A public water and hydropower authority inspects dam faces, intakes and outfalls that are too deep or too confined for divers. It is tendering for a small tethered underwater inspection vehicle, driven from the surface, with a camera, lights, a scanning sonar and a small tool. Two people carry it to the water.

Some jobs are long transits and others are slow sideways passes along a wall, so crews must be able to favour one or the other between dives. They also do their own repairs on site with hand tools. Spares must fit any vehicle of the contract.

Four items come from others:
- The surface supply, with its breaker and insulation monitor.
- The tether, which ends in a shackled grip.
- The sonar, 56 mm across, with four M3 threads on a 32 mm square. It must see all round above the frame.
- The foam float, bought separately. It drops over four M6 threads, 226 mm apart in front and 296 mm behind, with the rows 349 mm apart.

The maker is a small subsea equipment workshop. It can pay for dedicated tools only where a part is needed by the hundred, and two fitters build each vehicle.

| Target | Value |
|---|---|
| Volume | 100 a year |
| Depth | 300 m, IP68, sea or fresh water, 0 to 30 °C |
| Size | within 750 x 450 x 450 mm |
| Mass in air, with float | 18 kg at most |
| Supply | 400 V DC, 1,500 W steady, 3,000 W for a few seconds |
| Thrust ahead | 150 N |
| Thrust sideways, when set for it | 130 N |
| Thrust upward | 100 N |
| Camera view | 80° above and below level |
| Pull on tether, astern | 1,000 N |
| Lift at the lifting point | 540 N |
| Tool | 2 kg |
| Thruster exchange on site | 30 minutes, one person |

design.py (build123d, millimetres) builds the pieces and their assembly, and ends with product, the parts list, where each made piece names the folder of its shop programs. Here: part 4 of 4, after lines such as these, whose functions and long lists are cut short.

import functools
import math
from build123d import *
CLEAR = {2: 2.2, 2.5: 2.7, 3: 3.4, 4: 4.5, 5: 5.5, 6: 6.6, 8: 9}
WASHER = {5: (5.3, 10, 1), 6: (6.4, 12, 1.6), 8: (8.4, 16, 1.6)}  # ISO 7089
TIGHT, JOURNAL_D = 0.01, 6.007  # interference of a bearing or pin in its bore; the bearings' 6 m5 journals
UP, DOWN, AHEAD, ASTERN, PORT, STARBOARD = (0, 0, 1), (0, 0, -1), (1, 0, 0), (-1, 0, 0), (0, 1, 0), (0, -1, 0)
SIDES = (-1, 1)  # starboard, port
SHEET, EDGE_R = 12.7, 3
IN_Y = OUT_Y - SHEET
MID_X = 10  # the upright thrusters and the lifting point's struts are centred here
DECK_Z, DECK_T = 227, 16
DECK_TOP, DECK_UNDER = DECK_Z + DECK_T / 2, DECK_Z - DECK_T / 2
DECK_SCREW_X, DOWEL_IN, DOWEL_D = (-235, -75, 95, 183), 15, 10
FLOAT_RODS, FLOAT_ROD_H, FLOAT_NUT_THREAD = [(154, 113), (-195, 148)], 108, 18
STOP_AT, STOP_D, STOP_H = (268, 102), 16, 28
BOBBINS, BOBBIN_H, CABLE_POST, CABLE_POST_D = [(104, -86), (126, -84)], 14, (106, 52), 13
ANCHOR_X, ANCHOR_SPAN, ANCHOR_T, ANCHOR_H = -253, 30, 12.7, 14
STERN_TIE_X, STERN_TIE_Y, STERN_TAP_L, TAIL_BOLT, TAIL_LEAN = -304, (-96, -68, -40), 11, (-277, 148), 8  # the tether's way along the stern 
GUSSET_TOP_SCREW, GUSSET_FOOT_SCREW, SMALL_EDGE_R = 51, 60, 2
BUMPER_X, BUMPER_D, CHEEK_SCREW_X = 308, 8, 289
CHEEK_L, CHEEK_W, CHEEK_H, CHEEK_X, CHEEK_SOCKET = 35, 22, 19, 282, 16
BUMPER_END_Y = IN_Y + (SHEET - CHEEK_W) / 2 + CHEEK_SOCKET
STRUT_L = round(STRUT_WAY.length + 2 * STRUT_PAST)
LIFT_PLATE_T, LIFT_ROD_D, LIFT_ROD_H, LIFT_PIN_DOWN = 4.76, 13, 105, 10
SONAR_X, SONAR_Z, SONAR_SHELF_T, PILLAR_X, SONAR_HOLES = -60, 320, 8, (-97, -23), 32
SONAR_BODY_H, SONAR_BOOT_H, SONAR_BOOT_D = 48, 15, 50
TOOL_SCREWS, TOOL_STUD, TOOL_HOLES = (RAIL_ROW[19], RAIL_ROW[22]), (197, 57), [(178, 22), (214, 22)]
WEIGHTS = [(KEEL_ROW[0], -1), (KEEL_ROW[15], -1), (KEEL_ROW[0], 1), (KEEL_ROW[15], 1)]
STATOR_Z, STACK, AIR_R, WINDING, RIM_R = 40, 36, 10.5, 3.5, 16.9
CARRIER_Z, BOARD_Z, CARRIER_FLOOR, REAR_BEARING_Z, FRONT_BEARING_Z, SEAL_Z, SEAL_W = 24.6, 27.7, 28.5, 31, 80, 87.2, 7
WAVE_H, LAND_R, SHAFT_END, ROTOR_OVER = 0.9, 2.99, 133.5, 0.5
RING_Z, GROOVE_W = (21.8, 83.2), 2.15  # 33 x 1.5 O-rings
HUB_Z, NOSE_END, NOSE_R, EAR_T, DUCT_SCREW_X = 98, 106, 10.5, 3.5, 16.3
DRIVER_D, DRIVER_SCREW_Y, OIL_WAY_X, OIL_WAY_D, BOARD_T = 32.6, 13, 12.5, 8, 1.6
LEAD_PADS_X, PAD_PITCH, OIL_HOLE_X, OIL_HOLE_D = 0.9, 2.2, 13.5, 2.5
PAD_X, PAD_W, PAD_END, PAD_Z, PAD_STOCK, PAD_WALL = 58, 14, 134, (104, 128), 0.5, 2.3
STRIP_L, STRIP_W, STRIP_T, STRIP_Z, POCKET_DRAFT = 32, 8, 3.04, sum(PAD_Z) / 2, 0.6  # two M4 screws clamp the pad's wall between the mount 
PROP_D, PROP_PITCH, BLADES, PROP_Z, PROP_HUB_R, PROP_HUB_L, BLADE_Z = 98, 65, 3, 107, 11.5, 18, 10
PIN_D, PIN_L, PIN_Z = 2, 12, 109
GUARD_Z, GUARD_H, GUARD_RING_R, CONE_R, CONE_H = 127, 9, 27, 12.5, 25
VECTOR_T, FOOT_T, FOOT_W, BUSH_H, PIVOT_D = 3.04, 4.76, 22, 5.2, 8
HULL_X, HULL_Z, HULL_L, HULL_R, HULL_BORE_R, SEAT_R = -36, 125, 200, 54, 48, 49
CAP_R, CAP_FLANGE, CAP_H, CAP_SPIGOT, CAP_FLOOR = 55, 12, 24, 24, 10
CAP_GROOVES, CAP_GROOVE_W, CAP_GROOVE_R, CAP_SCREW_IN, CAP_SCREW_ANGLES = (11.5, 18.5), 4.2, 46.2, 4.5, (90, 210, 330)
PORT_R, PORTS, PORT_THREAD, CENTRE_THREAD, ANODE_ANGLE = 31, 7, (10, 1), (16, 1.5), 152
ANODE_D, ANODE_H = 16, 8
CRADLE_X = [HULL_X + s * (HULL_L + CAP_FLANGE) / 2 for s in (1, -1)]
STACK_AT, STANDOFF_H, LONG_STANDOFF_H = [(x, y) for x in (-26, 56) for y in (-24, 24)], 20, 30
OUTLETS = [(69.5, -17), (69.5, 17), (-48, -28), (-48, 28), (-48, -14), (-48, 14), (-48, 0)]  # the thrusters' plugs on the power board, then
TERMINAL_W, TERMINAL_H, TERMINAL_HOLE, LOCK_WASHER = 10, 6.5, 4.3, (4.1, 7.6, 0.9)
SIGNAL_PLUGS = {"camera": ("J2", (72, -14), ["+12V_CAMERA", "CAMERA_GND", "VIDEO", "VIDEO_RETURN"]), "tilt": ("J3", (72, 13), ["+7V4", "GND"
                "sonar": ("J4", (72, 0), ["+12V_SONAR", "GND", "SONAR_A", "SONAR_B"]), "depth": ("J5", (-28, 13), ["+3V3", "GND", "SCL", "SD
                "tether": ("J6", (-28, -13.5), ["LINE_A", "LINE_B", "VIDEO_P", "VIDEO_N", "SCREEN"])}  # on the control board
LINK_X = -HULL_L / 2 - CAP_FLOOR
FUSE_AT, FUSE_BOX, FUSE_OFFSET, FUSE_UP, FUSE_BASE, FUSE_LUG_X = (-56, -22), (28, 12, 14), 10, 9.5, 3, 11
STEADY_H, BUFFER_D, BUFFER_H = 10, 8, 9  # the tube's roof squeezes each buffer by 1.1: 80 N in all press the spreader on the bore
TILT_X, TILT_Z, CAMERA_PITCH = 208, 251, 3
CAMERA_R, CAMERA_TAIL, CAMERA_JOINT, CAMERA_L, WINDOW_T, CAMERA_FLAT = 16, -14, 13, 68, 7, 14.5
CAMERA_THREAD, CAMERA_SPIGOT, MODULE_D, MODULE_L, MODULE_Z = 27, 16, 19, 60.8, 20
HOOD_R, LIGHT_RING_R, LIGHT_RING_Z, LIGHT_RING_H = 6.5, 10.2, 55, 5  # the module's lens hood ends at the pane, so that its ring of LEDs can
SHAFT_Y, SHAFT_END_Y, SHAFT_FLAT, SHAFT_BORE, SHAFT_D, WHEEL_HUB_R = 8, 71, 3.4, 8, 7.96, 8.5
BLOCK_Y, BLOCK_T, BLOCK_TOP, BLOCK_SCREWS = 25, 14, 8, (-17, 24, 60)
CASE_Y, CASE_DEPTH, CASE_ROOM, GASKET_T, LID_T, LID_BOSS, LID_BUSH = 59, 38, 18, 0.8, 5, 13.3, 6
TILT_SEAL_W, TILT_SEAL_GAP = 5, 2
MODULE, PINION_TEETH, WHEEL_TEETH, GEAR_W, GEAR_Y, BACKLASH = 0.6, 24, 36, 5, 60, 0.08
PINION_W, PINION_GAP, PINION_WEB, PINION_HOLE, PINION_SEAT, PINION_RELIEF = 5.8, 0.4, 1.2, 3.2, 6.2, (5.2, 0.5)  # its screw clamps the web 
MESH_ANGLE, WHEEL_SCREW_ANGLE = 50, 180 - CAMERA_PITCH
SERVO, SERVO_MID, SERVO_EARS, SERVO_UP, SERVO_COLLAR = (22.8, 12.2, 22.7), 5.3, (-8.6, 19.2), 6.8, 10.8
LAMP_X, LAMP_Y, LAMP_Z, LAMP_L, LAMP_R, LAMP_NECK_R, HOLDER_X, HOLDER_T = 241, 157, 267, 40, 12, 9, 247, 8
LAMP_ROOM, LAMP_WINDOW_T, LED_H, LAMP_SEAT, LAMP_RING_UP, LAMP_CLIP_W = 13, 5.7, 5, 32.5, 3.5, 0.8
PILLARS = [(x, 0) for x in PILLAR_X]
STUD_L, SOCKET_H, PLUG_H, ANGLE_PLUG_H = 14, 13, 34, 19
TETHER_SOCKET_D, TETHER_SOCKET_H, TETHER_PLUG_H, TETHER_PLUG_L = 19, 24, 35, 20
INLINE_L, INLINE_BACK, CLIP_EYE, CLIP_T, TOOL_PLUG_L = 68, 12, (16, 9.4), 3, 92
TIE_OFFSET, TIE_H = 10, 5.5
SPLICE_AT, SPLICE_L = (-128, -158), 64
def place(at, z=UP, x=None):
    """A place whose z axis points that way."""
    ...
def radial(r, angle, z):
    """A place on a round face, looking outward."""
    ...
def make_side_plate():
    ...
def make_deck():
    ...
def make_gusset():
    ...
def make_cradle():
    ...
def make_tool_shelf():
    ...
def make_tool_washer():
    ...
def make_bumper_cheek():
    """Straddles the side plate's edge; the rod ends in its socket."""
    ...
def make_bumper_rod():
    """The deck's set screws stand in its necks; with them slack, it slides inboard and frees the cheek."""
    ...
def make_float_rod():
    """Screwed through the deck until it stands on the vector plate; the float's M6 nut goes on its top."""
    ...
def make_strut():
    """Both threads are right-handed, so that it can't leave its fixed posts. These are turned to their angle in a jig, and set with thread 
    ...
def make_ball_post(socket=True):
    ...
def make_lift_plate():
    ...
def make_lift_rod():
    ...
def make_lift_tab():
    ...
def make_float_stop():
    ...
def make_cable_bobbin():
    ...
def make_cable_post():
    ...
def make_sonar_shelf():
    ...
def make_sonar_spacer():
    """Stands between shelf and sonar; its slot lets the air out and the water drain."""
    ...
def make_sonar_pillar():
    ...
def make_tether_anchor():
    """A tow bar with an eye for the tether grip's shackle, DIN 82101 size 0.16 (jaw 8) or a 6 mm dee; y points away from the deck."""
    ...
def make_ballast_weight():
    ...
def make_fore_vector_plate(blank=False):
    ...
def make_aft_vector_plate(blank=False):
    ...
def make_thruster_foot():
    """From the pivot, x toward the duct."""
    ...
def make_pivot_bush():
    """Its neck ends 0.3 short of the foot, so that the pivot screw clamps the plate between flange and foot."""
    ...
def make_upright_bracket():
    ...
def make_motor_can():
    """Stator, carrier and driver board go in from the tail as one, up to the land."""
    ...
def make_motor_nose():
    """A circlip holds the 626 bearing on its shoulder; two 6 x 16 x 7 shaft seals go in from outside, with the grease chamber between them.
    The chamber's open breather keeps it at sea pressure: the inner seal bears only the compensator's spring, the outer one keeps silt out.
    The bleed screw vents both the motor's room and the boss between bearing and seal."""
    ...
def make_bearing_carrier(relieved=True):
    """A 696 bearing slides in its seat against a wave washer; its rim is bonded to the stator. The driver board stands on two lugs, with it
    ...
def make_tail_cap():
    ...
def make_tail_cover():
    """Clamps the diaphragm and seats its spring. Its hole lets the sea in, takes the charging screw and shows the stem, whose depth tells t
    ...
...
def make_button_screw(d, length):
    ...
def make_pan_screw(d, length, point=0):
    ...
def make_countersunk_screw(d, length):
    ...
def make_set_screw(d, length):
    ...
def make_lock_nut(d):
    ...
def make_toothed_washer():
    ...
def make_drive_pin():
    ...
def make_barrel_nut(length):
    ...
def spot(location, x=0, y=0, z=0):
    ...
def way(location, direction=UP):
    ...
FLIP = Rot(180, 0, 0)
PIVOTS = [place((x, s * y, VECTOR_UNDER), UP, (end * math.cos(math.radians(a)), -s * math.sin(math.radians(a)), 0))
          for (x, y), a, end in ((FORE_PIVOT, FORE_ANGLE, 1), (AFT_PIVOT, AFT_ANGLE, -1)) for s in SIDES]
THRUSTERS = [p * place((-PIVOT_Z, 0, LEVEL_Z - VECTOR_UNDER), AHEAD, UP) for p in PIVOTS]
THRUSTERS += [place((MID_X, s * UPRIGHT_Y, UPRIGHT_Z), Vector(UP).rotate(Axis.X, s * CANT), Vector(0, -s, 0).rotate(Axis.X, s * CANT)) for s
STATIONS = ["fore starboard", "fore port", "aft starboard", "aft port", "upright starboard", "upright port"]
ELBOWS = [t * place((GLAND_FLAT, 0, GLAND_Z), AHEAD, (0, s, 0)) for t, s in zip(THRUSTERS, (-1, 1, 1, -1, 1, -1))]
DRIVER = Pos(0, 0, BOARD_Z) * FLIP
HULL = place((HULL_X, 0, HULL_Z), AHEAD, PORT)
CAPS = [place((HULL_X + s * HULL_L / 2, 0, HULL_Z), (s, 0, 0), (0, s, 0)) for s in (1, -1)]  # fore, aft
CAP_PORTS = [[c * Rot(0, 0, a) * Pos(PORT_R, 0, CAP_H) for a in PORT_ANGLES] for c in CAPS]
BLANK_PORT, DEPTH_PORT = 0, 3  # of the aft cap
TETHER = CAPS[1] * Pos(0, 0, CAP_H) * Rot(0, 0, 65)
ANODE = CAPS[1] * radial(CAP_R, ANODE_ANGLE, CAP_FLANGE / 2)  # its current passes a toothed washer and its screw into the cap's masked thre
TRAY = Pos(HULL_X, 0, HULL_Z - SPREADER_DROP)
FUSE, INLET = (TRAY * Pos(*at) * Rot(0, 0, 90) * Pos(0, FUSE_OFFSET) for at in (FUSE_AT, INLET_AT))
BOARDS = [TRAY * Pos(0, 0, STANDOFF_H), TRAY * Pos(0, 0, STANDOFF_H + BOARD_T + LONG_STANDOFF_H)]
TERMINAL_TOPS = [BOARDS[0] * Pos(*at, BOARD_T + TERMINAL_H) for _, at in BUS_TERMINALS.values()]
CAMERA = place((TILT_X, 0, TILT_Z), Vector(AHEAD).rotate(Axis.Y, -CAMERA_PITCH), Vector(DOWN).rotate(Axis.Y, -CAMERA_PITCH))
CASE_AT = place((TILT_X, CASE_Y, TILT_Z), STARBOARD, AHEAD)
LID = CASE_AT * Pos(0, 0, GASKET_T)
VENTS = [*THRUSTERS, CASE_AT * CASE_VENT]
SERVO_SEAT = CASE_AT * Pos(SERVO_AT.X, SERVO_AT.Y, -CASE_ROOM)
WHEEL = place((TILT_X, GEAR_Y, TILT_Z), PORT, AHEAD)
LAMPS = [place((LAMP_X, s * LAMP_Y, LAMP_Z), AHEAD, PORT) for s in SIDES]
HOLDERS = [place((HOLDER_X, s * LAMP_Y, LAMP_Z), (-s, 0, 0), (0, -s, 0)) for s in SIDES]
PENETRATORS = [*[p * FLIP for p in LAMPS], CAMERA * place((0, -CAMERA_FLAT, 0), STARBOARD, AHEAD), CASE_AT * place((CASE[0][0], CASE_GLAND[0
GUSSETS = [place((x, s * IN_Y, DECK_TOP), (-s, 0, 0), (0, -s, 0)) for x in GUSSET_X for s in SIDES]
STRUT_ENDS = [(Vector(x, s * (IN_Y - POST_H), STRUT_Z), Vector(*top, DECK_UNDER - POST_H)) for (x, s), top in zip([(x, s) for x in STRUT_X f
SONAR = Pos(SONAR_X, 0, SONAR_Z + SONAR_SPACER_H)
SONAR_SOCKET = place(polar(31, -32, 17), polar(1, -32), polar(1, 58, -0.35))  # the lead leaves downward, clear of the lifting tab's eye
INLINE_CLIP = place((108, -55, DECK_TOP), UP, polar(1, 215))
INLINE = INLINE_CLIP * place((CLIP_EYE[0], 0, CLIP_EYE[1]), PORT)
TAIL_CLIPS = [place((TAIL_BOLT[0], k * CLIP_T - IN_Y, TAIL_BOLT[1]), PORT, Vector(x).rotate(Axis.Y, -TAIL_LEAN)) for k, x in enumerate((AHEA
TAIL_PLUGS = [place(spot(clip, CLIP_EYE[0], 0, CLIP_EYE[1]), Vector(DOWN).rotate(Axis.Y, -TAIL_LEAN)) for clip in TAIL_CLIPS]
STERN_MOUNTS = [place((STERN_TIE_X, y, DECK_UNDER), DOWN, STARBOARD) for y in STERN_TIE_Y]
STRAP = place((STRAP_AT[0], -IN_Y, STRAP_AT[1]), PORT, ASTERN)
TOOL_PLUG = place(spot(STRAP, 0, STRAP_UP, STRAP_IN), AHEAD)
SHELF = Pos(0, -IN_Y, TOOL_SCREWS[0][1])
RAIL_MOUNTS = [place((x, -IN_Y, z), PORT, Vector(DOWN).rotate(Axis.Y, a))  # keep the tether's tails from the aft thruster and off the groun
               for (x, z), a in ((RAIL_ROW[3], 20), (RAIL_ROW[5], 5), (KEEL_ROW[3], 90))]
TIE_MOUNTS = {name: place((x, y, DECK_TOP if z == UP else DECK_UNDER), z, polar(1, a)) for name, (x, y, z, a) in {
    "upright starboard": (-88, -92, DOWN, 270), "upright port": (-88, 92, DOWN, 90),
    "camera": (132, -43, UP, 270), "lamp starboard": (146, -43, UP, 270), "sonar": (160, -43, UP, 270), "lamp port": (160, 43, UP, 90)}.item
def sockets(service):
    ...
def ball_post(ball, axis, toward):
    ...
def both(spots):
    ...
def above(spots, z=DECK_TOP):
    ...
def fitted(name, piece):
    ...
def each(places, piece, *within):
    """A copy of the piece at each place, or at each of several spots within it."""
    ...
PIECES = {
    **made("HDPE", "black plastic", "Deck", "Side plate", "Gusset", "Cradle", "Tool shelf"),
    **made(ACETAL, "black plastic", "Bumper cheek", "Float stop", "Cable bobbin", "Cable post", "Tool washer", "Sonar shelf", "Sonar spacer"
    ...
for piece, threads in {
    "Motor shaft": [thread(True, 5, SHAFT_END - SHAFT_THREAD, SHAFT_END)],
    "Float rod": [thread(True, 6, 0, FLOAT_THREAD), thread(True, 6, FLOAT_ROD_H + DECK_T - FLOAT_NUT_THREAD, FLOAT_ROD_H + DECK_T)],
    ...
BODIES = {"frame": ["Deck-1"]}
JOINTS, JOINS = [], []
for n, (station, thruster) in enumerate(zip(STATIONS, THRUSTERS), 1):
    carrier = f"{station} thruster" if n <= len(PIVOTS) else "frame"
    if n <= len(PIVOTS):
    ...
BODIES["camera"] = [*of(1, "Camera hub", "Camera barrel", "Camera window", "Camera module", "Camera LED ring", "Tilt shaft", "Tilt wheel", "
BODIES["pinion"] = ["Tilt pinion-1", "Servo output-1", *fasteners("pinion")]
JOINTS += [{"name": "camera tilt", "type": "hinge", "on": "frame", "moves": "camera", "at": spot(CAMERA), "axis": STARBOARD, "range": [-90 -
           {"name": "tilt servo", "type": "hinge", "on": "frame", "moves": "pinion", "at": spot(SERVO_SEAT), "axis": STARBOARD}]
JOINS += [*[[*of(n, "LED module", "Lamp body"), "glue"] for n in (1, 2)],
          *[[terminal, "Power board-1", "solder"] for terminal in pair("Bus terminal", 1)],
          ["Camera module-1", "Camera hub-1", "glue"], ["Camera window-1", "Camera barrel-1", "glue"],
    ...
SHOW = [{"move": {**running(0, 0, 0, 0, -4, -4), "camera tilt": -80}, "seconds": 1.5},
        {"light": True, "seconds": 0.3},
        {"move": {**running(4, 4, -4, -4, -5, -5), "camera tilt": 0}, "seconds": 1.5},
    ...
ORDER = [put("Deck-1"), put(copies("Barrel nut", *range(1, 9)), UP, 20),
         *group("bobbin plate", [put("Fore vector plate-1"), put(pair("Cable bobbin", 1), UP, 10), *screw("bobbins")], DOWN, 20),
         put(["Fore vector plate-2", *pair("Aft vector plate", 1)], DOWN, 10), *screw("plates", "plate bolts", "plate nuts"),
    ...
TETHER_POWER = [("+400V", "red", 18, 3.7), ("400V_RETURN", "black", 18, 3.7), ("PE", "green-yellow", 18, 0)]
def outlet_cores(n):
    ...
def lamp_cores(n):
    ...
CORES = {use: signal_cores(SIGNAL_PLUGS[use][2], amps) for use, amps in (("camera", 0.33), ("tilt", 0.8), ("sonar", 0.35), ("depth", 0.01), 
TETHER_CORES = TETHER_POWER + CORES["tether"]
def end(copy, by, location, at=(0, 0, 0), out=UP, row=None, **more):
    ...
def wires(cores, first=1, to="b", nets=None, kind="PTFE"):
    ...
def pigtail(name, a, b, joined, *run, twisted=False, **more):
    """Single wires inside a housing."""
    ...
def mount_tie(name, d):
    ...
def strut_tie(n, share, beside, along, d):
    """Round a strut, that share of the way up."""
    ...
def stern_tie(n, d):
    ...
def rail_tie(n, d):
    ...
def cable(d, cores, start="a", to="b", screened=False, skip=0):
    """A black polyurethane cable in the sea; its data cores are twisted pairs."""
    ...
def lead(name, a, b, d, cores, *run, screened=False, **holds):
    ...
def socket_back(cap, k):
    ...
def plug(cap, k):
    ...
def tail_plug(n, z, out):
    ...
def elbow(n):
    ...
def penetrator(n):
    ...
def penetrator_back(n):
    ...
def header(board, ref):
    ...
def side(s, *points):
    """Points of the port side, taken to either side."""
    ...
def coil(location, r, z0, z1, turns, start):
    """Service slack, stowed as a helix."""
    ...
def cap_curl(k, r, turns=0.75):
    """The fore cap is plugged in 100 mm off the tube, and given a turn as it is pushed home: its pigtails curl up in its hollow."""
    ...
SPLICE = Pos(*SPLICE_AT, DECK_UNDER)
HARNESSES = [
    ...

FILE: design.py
    pigtail("Depth pigtail", end("Depth sensor-1", "lead", CAP_PORTS[1][DEPTH_PORT], (0, 0, -STUD_L), DOWN, AHEAD, pitch=1.1), header("Control", "J5"), wires(CORES["depth"]),
            135, [-130, 16, 104], [-112, 20, 140], [-92, 15, 161], [-73, 13, 165], after="@tray"),
    *[pigtail(f"{name} pigtail", socket_back(1, k), header("Power", f"J{n}"), wires(outlet_cores(n)), length, [-94, OUTLETS[n - 1][1], 146], twisted=True, after="@tray")
      for name, n, k, length in (("Aft starboard", 3, 5, 85), ("Aft port", 4, 2, 85), ("Upright starboard", 5, 6, 75), ("Upright port", 6, 1, 75), ("Tool", 7, 4, 100))],
    *[pigtail(f"{use.capitalize()} pigtail", socket_back(0, k), header("Control", SIGNAL_PLUGS[use][0]), wires(CORES[use]), length, *cap_curl(k, r, turns), twisted=True, after="Hull tube-1")
      for use, k, length, r, turns in (("camera", 0, 160, 21, 0.75), ("sonar", 3, 160, 33, 0.5), ("tilt", 6, 160, 18, 0.75))],
    pigtail("Camera cores", penetrator_back(3), end("Camera module-1", "solder", CAMERA, (0, 0, MODULE_Z), DOWN, AHEAD, pitch=1.5), wires(CORES["camera"]),
            62, spot(CAMERA, 0, 0, 2), *coil(CAMERA, 5, 8, 16, 1.25, 90), after="Penetrator-3"),
    pigtail("Servo cores", penetrator_back(4), end("Servo case-1", "solder", SERVO_SEAT, (SERVO_MID, SERVO[1] / 2, 4.5), PORT, AHEAD, pitch=1.5), wires(CORES["tilt"]),
            40, spot(CASE_AT, 0, 24, -12), spot(CASE_AT, 12, 27, -13.5), after="Penetrator-4"),

    lead("Tether whip", end("Tether plug-1", "mould", TETHER, (TETHER_PLUG_L, 0, TETHER_PLUG_H), AHEAD), end("Tether splice-1", "mould", SPLICE, (0, 12, -14), PORT), 8, TETHER_CORES,
         182, [-187, -36, 183], [-150, -90, 206], screened=True),
    lead("Power tail", end("Tether splice-1", "mould", SPLICE, (-3.2, 0, -SPLICE_L), DOWN), tail_plug(0, INLINE_L, UP), 6, TETHER_POWER,
         106, [-146, -162, 108], "tie", 140, [-184, -160, 28], [-204, -156, 22], [-232, -158, 38], tie=rail_tie(1, 6)),
    lead("Data tail", end("Tether splice-1", "mould", SPLICE, (3.2, 0, -SPLICE_L), DOWN), tail_plug(1, INLINE_L, UP), 6, CORES["tether"],
         100, "tie", 67, "keel", 140, [-232, -167, 33], tie=rail_tie(2, 6), keel=rail_tie(3, 6), screened=True),
    {"name": "Tether legs", "ends": {"power": tail_plug(0, -INLINE_BACK, DOWN), "data": tail_plug(1, -INLINE_BACK, DOWN),
                                     "grip": {"by": "open", "at": [STERN_TIE_X - 22, -8, DECK_UNDER - TIE_H - 6], "out": [0.82, -0.57, 0]}},
     "holds": {f"tie {n}": stern_tie(n, 12) for n in (1, 2, 3)},
     "runs": [["power", 100, "tie 1"], ["data", 89, "tie 1"], ["tie 1", 28, "tie 2", 28, "tie 3", 50, "grip"]],
     "cables": [cable(6, TETHER_POWER, "power", "grip"), cable(6, CORES["tether"], "data", "grip", screened=True, skip=len(TETHER_POWER))]},
    lead("Tool lead", plug(1, 4), end("Tool connector-1", "mould", TOOL_PLUG, (0, 0, -TOOL_PLUG_L), DOWN), 6, outlet_cores(7),
         185, [-176, -40, 58], [-150, -64, 66], [-124, -76, 104], [-102, -94, 122], "tie", 70, [-72, -148, 84], tie=strut_tie(1, 0.25, (0, 1, -1), [0.35, -0.66, -0.66], 6)),
    lead("Sonar tail", end("Sonar plug-1", "mould", SONAR * SONAR_SOCKET, (12, 0, 8), AHEAD), end("Sonar connector-1", "mould", INLINE, (0, 0, -INLINE_BACK), DOWN), 4, CORES["sonar"],
         195, [-9, 8, 345], [10, 16, 334], [22, 4, 308], [28, -10, 280], [52, -20, 254]),
    lead("Sonar lead", plug(0, 3), end("Sonar connector-1", "mould", INLINE, (0, 0, INLINE_L)), 4, CORES["sonar"],
         200, [152, -14, 115], [158, -14, 190], [159, -20, 232], "tie", 145, [166, -82, 241], [184, -112, 240], [172, -137, 240], [150, -135, 241], tie=mount_tie("sonar", 4)),
    lead("Camera lead", plug(0, 0), penetrator(3), 4, CORES["camera"],
         130, [140, -2, 174], [135, -14, 222], "tie", 190, [134, -78, 254], [146, -94, 278], [178, -100, 280], [203, -82, 260], tie=mount_tie("camera", 4), screened=True),
    lead("Tilt lead", plug(0, 6), penetrator(4), 4, CORES["tilt"], 195, [142, 22, 164], [138, 18, 228], [134, 36, 258], [146, 62, 266]),
]
for n, s in enumerate(SIDES, 1):
    name, (thruster_port, lamp_port, aft_port, upright_port) = ("starboard", "port")[n - 1], ((2, 1, 5, 6), (5, 4, 2, 1))[n - 1]
    lamp_x = TIE_MOUNTS[f"lamp {name}"].position.X
    HARNESSES += [
        pigtail(f"Fore {name} pigtail", socket_back(0, thruster_port), header("Power", f"J{n}"), wires(outlet_cores(n)), 165, *cap_curl(thruster_port, 27), twisted=True, after="Hull tube-1"),
        pigtail(f"Lamp {name} pigtail", socket_back(0, lamp_port), header("Power", f"J{8 + n}"), wires(lamp_cores(n)), 160, *cap_curl(lamp_port, 15), twisted=True, after="Hull tube-1"),
        pigtail(f"Lamp {name} cores", penetrator_back(n), end(f"LED module-{n}", "solder", LAMPS[n - 1], (0, 0, LAMP_L - LAMP_ROOM), DOWN, AHEAD, pitch=5), wires(lamp_cores(n)),
                68, *coil(LAMPS[n - 1], 4.5, 12, 21, 1.75, 0), after=f"Penetrator-{n}"),
        lead(f"Lamp {name} lead", plug(0, lamp_port), penetrator(n), 4, lamp_cores(n),
             (145, 197)[n - 1], *side(s, (lamp_x - 2, 22, 168), (lamp_x - 1, 19, 230)), "tie", 150, *side(s, (lamp_x + 5, 82, 247), (170, 112, 256), (186, 146, 265)), tie=mount_tie(f"lamp {name}", 4)),
        lead(f"Fore {name} lead", plug(0, thruster_port), elbow(n), 6, outlet_cores(n), 122, *side(s, (108, 70, 158), (118, 101, 183))),
        lead(f"Aft {name} lead", plug(1, aft_port), elbow(n + 2), 6, outlet_cores(n + 2), 155, *side(s, (-168, 72, 107), (-143, 85, 130), (-137, 94, 166), (-149, 112, 185))),
        lead(f"Upright {name} lead", plug(1, upright_port), elbow(n + 4), 6, outlet_cores(n + 4), 150, *side(s, (-170, 62, 172), (-140, 62, 192), (-105, 66, 206)), "tie",
             180, *side(s, (-102, 136, 198), (-126, 140, 152), (-108, 134, 120)), "strut", 105, *side(s, (-46, 126, 177)),
             tie=mount_tie(f"upright {name}", 6), strut=strut_tie(n, 0.36, (0, s, 1), [0.75, -0.47 * s, 0.47], 6))]
for n, (station, thruster) in enumerate(zip(STATIONS, THRUSTERS), 1):
    HARNESSES += [
        pigtail(f"{station.capitalize()} phases", end(f"Stator windings-{n}", "lead", thruster, (-OIL_WAY_X - 0.6, 0, STATOR_Z - WINDING), DOWN, PORT, pitch=PAD_PITCH),
                {"board": f"Driver board-{n}", "ref": "J2", "out": way(thruster)}, wires([(net, colour, 22, 4.6) for net, colour in zip("UVW", ("yellow", "blue", "red"))]), 9.5, after=f"Driver board-{n}"),
        pigtail(f"{station.capitalize()} cores", end(f"Elbow penetrator-{n}", "lead", ELBOWS[n - 1], (0, 0, -7), DOWN, AHEAD, pitch=1.4), {"board": f"Driver board-{n}", "ref": "J1"},
                wires(outlet_cores(n), nets=["+48V", "GND", "BUS_A", "BUS_B"]), 72, *coil(thruster, 6.5, 7, 17.5, 1.25, 90), after=f"@stator {n}")]


if __name__ == "__main__":
    LIFT_ROD = Pos(0, 0, DECK_TOP + LIFT_PLATE_T)
    VECTOR_PLATES = [Pos(0, 0, DECK_UNDER - VECTOR_T / 2) * turn for turn in (FLIP, Pos())]
    assembly = Compound(children=[
        Pos(0, 0, DECK_Z) * make_deck(),  # Deck-1
        *each([place((0, s * (IN_Y + SHEET / 2), 0), STARBOARD, AHEAD) for s in SIDES], make_side_plate()),  # Side plate
        *each(GUSSETS, make_gusset()),  # Gusset
        *each(GUSSETS, make_barrel_nut(12), Pos(DOWEL_IN, GUSSET_TOP_SCREW)),  # Short barrel nut
        *each([place((x, y, DECK_Z), UP, PORT) for x, y in both([(x, IN_Y - DOWEL_IN) for x in DECK_SCREW_X])], make_barrel_nut(DECK_T)),  # Barrel nut
        *each([place((CHEEK_X, s * (IN_Y + SHEET / 2), DECK_Z), (0, 0, -s), AHEAD) for s in SIDES], make_bumper_cheek()),  # Bumper cheek
        *each([place((BUMPER_X, s * BUMPER_END_Y, DECK_Z), (0, -s, 0)) for s in SIDES], make_bumper_rod()),  # Bumper rod
        *each(above(both(FLOAT_RODS), DECK_UNDER), make_float_rod()),  # Float rod
        *each(above(both([STOP_AT])), make_float_stop()),  # Float stop
        *each([place((low + high) / 2, high - low) for low, high in STRUT_ENDS], make_strut(), Pos(0, 0, -STRUT_L / 2)),  # Strut
        *each([p for low, high in STRUT_ENDS for p in (ball_post(low, PORT if low.Y < 0 else STARBOARD, high), ball_post(high, DOWN, low))], make_ball_post()),  # Ball post
        Pos(0, 0, DECK_TOP) * make_lift_plate(),  # Lift plate-1
        LIFT_ROD * make_lift_rod(),  # Lift rod-1
        LIFT_ROD * place((0, 0, LIFT_ROD_H - LIFT_PIN_DOWN), STARBOARD, AHEAD) * make_lift_tab(),  # Lift tab-1
        place((ANCHOR_X, 0, DECK_UNDER), PORT, AHEAD) * make_tether_anchor(),  # Tether anchor-1
        *each([place((x, s * IN_Y, z), (0, -s, 0)) for (x, z), s in WEIGHTS], make_ballast_weight()),  # Ballast weight
        SHELF * make_tool_shelf(),  # Tool shelf-1
        SHELF * Pos(*TOOL_STUD, SHEET / 2) * make_tool_washer(),  # Tool washer-1
        *each(VECTOR_PLATES, make_fore_vector_plate()),  # Fore vector plate
        *each(VECTOR_PLATES, make_aft_vector_plate()),  # Aft vector plate
        *each(above(BOBBINS, DECK_UNDER), make_cable_bobbin()),  # Cable bobbin
        Pos(*CABLE_POST, DECK_TOP) * make_cable_post(),  # Cable post-1
        *each(PIVOTS, make_thruster_foot()),  # Thruster foot
        *each(PIVOTS, make_pivot_bush()),  # Pivot bush
        *each([place((MID_X, 0, DECK_TOP), UP, (s, 0, 0)) for s in SIDES], make_upright_bracket()),  # Upright bracket

        *each(THRUSTERS, make_motor_can()),  # Motor can
        *each(THRUSTERS, make_motor_nose()),  # Motor nose
        *each(THRUSTERS, make_bearing_carrier()),  # Bearing carrier
        *each(THRUSTERS, make_tail_cap()),  # Tail cap
        *each(VENTS, make_diaphragm()),  # Diaphragm
        *each(VENTS, make_compensator_piston()),  # Compensator piston
        *each(VENTS, make_compensator_spring()),  # Compensator spring
        *each(VENTS, make_tail_cover()),  # Tail cover
        *each(THRUSTERS, make_o_ring(33, 1.5), *[Pos(0, 0, z) for z in RING_Z]),  # Motor O-ring
        *each(THRUSTERS, make_stator_stack(), Pos(0, 0, STATOR_Z)),  # Stator stack
        *each(THRUSTERS, make_stator_windings(), Pos(0, 0, STATOR_Z)),  # Stator windings
        *each(THRUSTERS, make_magnet_rotor(), Pos(0, 0, STATOR_Z)),  # Magnet rotor
        *each(THRUSTERS, make_motor_shaft()),  # Motor shaft
        *each(THRUSTERS, make_ring(6, 8.9, 5), Pos(0, 0, REAR_BEARING_Z)),  # Tail bearing inner
        *each(THRUSTERS, make_ring(9.3, 15, 5), Pos(0, 0, REAR_BEARING_Z)),  # Tail bearing outer
        *each(THRUSTERS, make_ring(6, 10.2, 6), Pos(0, 0, FRONT_BEARING_Z)),  # Nose bearing inner
        *each(THRUSTERS, make_ring(10.7, 19, 6), Pos(0, 0, FRONT_BEARING_Z)),  # Nose bearing outer
        *each(THRUSTERS, make_wave_washer(), Pos(0, 0, REAR_BEARING_Z - WAVE_H)),  # Wave washer
        *each(THRUSTERS, make_circlip(20, -2.2, -4.1, 5, 1), Pos(0, 0, FRONT_BEARING_Z - 1)),  # Bore circlip
        *each(THRUSTERS, make_circlip(5.7, 1.3, 2.7, 1.5, 0.7), Pos(0, 0, FRONT_BEARING_Z + 6)),  # Shaft circlip
        *each(THRUSTERS, make_shaft_seal(6, SEAL_W), Pos(0, 0, SEAL_Z + SEAL_W) * FLIP, Pos(0, 0, NOSE_END - SEAL_W - 0.5)),  # Shaft seal
        *each(THRUSTERS, make_ring(OIL_WAY_D - 1, OIL_WAY_D, 8.5), Pos(-OIL_WAY_X, 0, BOARD_Z)),  # Lead bush
        *each(THRUSTERS, make_driver_board(), DRIVER),  # Driver board
        *each(ELBOWS, make_elbow_penetrator()),  # Elbow penetrator
        *each(THRUSTERS, make_duct()),  # Duct
        *each(THRUSTERS, make_nut_strip(), radial(PAD_X - PAD_WALL, 0, STRIP_Z - STRIP_L / 2) * Rot(0, -POCKET_DRAFT, 0) * Pos(STRIP_L / 2, 0, -STRIP_T)),  # Nut strip
        *each(THRUSTERS, make_bail()),  # Bail
        *each(THRUSTERS, make_drive_pin(), place((0, -PIN_L / 2, PIN_Z), PORT)),  # Drive pin
        *each(THRUSTERS, make_propeller(), Pos(0, 0, PROP_Z)),  # Propeller
        *each(THRUSTERS, make_outlet_guard(), Pos(0, 0, GUARD_Z)),  # Outlet guard

        HULL * make_hull_tube(),  # Hull tube-1
        *each(CAPS, make_end_cap()),  # End cap
        *each(CAPS, make_o_ring(91.7, 3.53), *[Pos(0, 0, -z) for z in CAP_GROOVES]),  # Hull O-ring
        *each([place((x, 0, HULL_Z), AHEAD, PORT) for x in CRADLE_X], make_cradle()),  # Cradle
        ANODE * make_ring(CLEAR[4], ANODE_D, ANODE_H),  # Anode-1
        *each(sockets("48 V"), make_wet_socket("48 V")),  # Bulkhead socket
        *each(sockets("lamp"), make_wet_socket("lamp")),  # Lamp socket
        *each(sockets("tilt"), make_wet_socket("tilt")),  # Tilt socket
        *each(sockets("camera"), make_wet_socket("camera")),  # Camera socket
        *each(sockets("sonar"), make_wet_socket("sonar")),  # Sonar socket
        CAPS[0] * Pos(0, 0, CAP_H) * make_port_fitting(19, 7, CENTRE_THREAD[0], 22),  # Vacuum plug-1
        CAP_PORTS[1][BLANK_PORT] * make_port_fitting(14, 7),  # Blanking plug-1
        CAP_PORTS[1][DEPTH_PORT] * make_port_fitting(16, 12),  # Depth sensor-1
        TETHER * make_port_fitting(TETHER_SOCKET_D, TETHER_SOCKET_H, CENTRE_THREAD[0], 22),  # Tether socket-1
        TETHER * make_tether_plug(),  # Tether plug-1
        *each(sockets("48 V"), make_angle_plug()),  # Angle plug
        *each(sockets("lamp"), make_straight_plug("lamp")),  # Straight plug
        *each(sockets("tilt"), make_straight_plug("tilt")),  # Tilt plug
        *each(sockets("camera"), make_straight_plug("camera")),  # Camera plug
        *each(sockets("sonar"), make_straight_plug("sonar")),  # Sonar lead plug
        TRAY * make_heat_spreader(),  # Heat spreader-1
        TRAY * Pos(LINK_X, 0) * make_spreader_link(),  # Spreader link-1
        TRAY * make_converter(),  # Bus converter-1
        *each([TRAY], make_standoff(STANDOFF_H), *above(STACK_AT, 0)),  # Standoff
        *each(BOARDS[:1], make_standoff(LONG_STANDOFF_H), *above(STACK_AT, BOARD_T)),  # Long standoff
        *each(BOARDS[1:], make_standoff(STEADY_H), *above(STACK_AT, BOARD_T)),  # Steady post
        *each(BOARDS[1:], make_tray_buffer(), *above(STACK_AT, BOARD_T + STEADY_H)),  # Tray buffer
        FUSE * make_fuse_holder(),  # Fuse holder-1
        FUSE * place((0, 0, FUSE_UP), AHEAD) * make_fuse(),  # Fuse-1
        INLET * make_power_inlet(),  # Power inlet-1
        BOARDS[0] * make_power_board(),  # Power board-1
        *each(TERMINAL_TOPS, make_bus_terminal(), Pos(0, 0, -TERMINAL_H)),  # Bus terminal
        BOARDS[1] * make_control_board(),  # Control board-1

        CAMERA * make_camera_hub(),  # Camera hub-1
        CAMERA * make_camera_barrel(),  # Camera barrel-1
        CAMERA * Pos(0, 0, CAMERA_JOINT + CAMERA_L) * make_camera_window(),  # Camera window-1
        CAMERA * Pos(0, 0, MODULE_Z) * make_camera_module(),  # Camera module-1
        CAMERA * Pos(0, 0, MODULE_Z + LIGHT_RING_Z) * make_camera_led_ring(),  # Camera LED ring-1
        *each([CAMERA], make_o_ring(25, 1.5), Pos(0, 0, CAMERA_JOINT + 3.5), Pos(0, 0, CAMERA_JOINT + CAMERA_L - 3.2)),  # Camera O-ring
        CAMERA * place((0, SHAFT_Y, 0), PORT, DOWN) * make_tilt_shaft(),  # Tilt shaft-1
        place((TILT_X, BLOCK_Y, TILT_Z), STARBOARD, AHEAD) * make_tilt_block(),  # Tilt block-1
        CASE_AT * make_tilt_case(),  # Tilt case-1
        CASE_AT * make_tilt_gasket(),  # Tilt gasket-1
        LID * make_tilt_lid(),  # Tilt lid-1
        LID * make_ring(SHAFT_BORE, 10 + 3 * TIGHT, LID_BUSH),  # Tilt bush-1
        *each([LID * Pos(0, 0, LID_BUSH + TILT_SEAL_W)], make_shaft_seal(SHAFT_BORE, TILT_SEAL_W), FLIP, Pos(0, 0, TILT_SEAL_GAP)),  # Tilt seal
        CAMERA * place((0, CAMERA_R, 0), PORT) * make_tilt_spacer(),  # Tilt spacer-1
        WHEEL * FLIP * make_ring(*WASHER[8]),  # Thrust washer-1
        WHEEL * make_tilt_wheel(),  # Tilt wheel-1
        SERVO_SEAT * Pos(0, 0, SERVO_COLLAR + PINION_GAP) * Rot(0, 0, MESH_ANGLE + 180 / PINION_TEETH) * make_tilt_pinion(),  # Tilt pinion-1
        SERVO_SEAT * make_servo_case(),  # Servo case-1
        SERVO_SEAT * Pos(0, 0, SERVO_COLLAR) * make_servo_output(),  # Servo output-1
        *each(LAMPS, make_lamp_body()),  # Lamp body
        *each(LAMPS, make_led_module(), Pos(0, 0, LAMP_L - LAMP_ROOM)),  # LED module
        *each(LAMPS, make_lamp_window(), Pos(0, 0, LAMP_SEAT)),  # Lamp window
        *each(LAMPS, make_snap_ring(18, 21, LAMP_CLIP_W - 0.1), Pos(0, 0, LAMP_SEAT + LAMP_WINDOW_T)),  # Window retaining ring
        *each(LAMPS, make_o_ring(17, 1.5), Pos(0, 0, LAMP_SEAT + LAMP_RING_UP)),  # Lamp O-ring
        *each(HOLDERS, make_lamp_holder()),  # Lamp holder
        *each(PENETRATORS, make_penetrator()),  # Penetrator
        *each(PENETRATORS, make_penetrator_boot()),  # Penetrator boot

        *each(above(PILLARS), make_sonar_pillar()),  # Sonar pillar
        Pos(0, 0, SONAR_Z) * make_sonar_shelf(),  # Sonar shelf-1
        Pos(SONAR_X, 0, SONAR_Z) * make_sonar_spacer(),  # Sonar spacer-1
        SONAR * make_sonar_body(),  # Sonar body-1
        SONAR * Pos(0, 0, SONAR_BODY_H) * make_sonar_boot(),  # Sonar boot-1
        SONAR * Pos(0, 0, SONAR_BODY_H + SONAR_BOOT_H) * make_sonar_cap(),  # Sonar cap-1
        SONAR * SONAR_SOCKET * make_sonar_plug(),  # Sonar plug-1
        INLINE * make_inline_connector(),  # Sonar connector-1
        TAIL_PLUGS[0] * make_inline_connector(),  # Tether power connector-1
        TAIL_PLUGS[1] * make_inline_connector(),  # Tether data connector-1

        *each([INLINE_CLIP, *TAIL_CLIPS], make_p_clip()),  # P-clip
        *each([*TIE_MOUNTS.values(), *STERN_MOUNTS], make_tie_mount()),  # Tie mount
        *each(RAIL_MOUNTS, make_rail_tie_mount()),  # Rail tie mount
        TOOL_PLUG * make_tool_connector(),  # Tool connector-1
        STRAP * make_ball_strap(),  # Ball strap-1
        Pos(*SPLICE_AT, DECK_UNDER) * make_tether_splice(),  # Tether splice-1

        *fitted("Washer M6", make_ring(*WASHER[6])),  # Washer M6
        *fitted("Washer M5", make_ring(*WASHER[5])),  # Washer M5
        *fitted("Oil washer", make_ring(*WASHER[5])),  # Oil washer
        *fitted("Earth washer", make_ring(*LOCK_WASHER)),  # Earth washer
        *fitted("Toothed washer", make_toothed_washer()),  # Toothed washer
        *fitted("Screw M8x20", make_button_screw(8, 20)),  # Screw M8x20
        *fitted("Screw M6x40", make_button_screw(6, 40)),  # Screw M6x40
        *fitted("Screw M6x35", make_button_screw(6, 35)),  # Screw M6x35
        *fitted("Screw M6x30", make_button_screw(6, 30)),  # Screw M6x30
        *fitted("Screw M6x25", make_button_screw(6, 25)),  # Screw M6x25
        *fitted("Screw M6x16", make_button_screw(6, 16)),  # Screw M6x16
        *fitted("Screw M5x40", make_button_screw(5, 40)),  # Screw M5x40
        *fitted("Screw M5x30", make_button_screw(5, 30)),  # Screw M5x30
        *fitted("Screw M5x25", make_button_screw(5, 25)),  # Screw M5x25
        *fitted("Screw M5x20", make_button_screw(5, 20)),  # Screw M5x20
        *fitted("Screw M5x16", make_button_screw(5, 16)),  # Screw M5x16
        *fitted("Screw M5x10", make_button_screw(5, 10)),  # Screw M5x10
        *fitted("Screw M5x6", make_button_screw(5, 6)),  # Screw M5x6
        *fitted("Screw M4x35", make_pan_screw(4, 35)),  # Screw M4x35
        *fitted("Screw M4x25", make_button_screw(4, 25)),  # Screw M4x25
        *fitted("Screw M4x16", make_button_screw(4, 16)),  # Screw M4x16
        *fitted("Screw M4x12", make_button_screw(4, 12)),  # Screw M4x12
        *fitted("Screw M4x10", make_button_screw(4, 10)),  # Screw M4x10
        *fitted("Screw M4x8", make_button_screw(4, 8)),  # Screw M4x8
        *fitted("Foot screw", make_countersunk_screw(4, 10)),  # Foot screw
        *fitted("Lock screw", make_countersunk_screw(4, 10)),  # Lock screw
        *fitted("Screw M3x30", make_pan_screw(3, 30)),  # Screw M3x30
        *fitted("Screw M3x20", make_pan_screw(3, 20)),  # Screw M3x20
        *fitted("Screw M3x12", make_pan_screw(3, 12)),  # Screw M3x12
        *fitted("Screw M3x10", make_pan_screw(3, 10)),  # Screw M3x10
        *fitted("Screw M3x8", make_pan_screw(3, 8)),  # Screw M3x8
        *fitted("Can screw", make_countersunk_screw(2.5, 6)),  # Can screw
        *fitted("Fill screw", make_countersunk_screw(2.5, 6)),  # Fill screw
        *fitted("Screw M2x6", make_pan_screw(2, 6)),  # Screw M2x6
        *fitted("Guard screw", make_pan_screw(2.2, 9.5, point=1.8)),  # Guard screw
        *fitted("Set screw M3x5", make_set_screw(3, 5)),  # Set screw M3x5
        *fitted("Set screw M4x12", make_set_screw(4, 12)),  # Set screw M4x12
        *fitted("Nut M6", make_lock_nut(6)),  # Nut M6
        *fitted("Nut M5", make_lock_nut(5)),  # Nut M5
        *fitted("Nut M3", make_lock_nut(3)),  # Nut M3
    ])

    product = {
        "name": "Vectored inspection ROV, 300 m",
        "yearly": 100,
        "pieces": PIECES,
        "bodies": BODIES,
        "joins": JOINS,
        "joints": JOINTS,
        "couples": [{"follows": "tilt servo", "drive": "camera tilt", "ratio": -WHEEL_TEETH / PINION_TEETH, "between": ["Tilt pinion-1", "Tilt wheel-1"]}],
        "drives": [*[{"joint": f"{s} propeller", "by": [f"Stator stack-{n}", f"Magnet rotor-{n}"], "rated": 0.6, "peak": 1, "speed": 3100 * 6} for n, s in enumerate(STATIONS, 1)],
                   {"joint": "camera tilt", "by": ["Servo case-1", "Servo output-1"], "rated": 0.3, "peak": 0.8, "speed": 60}],
        "tools": [{"on": "Tool shelf-1", "at": spot(SHELF, *TOOL_STUD, SHEET / 2), "payload_kg": 2}],
        "balances": True,
        "harnesses": HARNESSES,
        "order": ORDER,
        "show": SHOW,
        "spec": {"size": [641, 390, 406], "grams": 15500, "volts": 400, "watts": 1500, "ip": 68,
                 "loads": [{"on": "Tether anchor-1", "newtons": 1000, "way": ASTERN}, {"on": "Lift tab-1", "newtons": 540, "way": UP},
                           *[{"on": f"Duct-{n}", "newtons": 60, "way": way(THRUSTERS[n - 1])} for n in (1, 5)]]},
    }
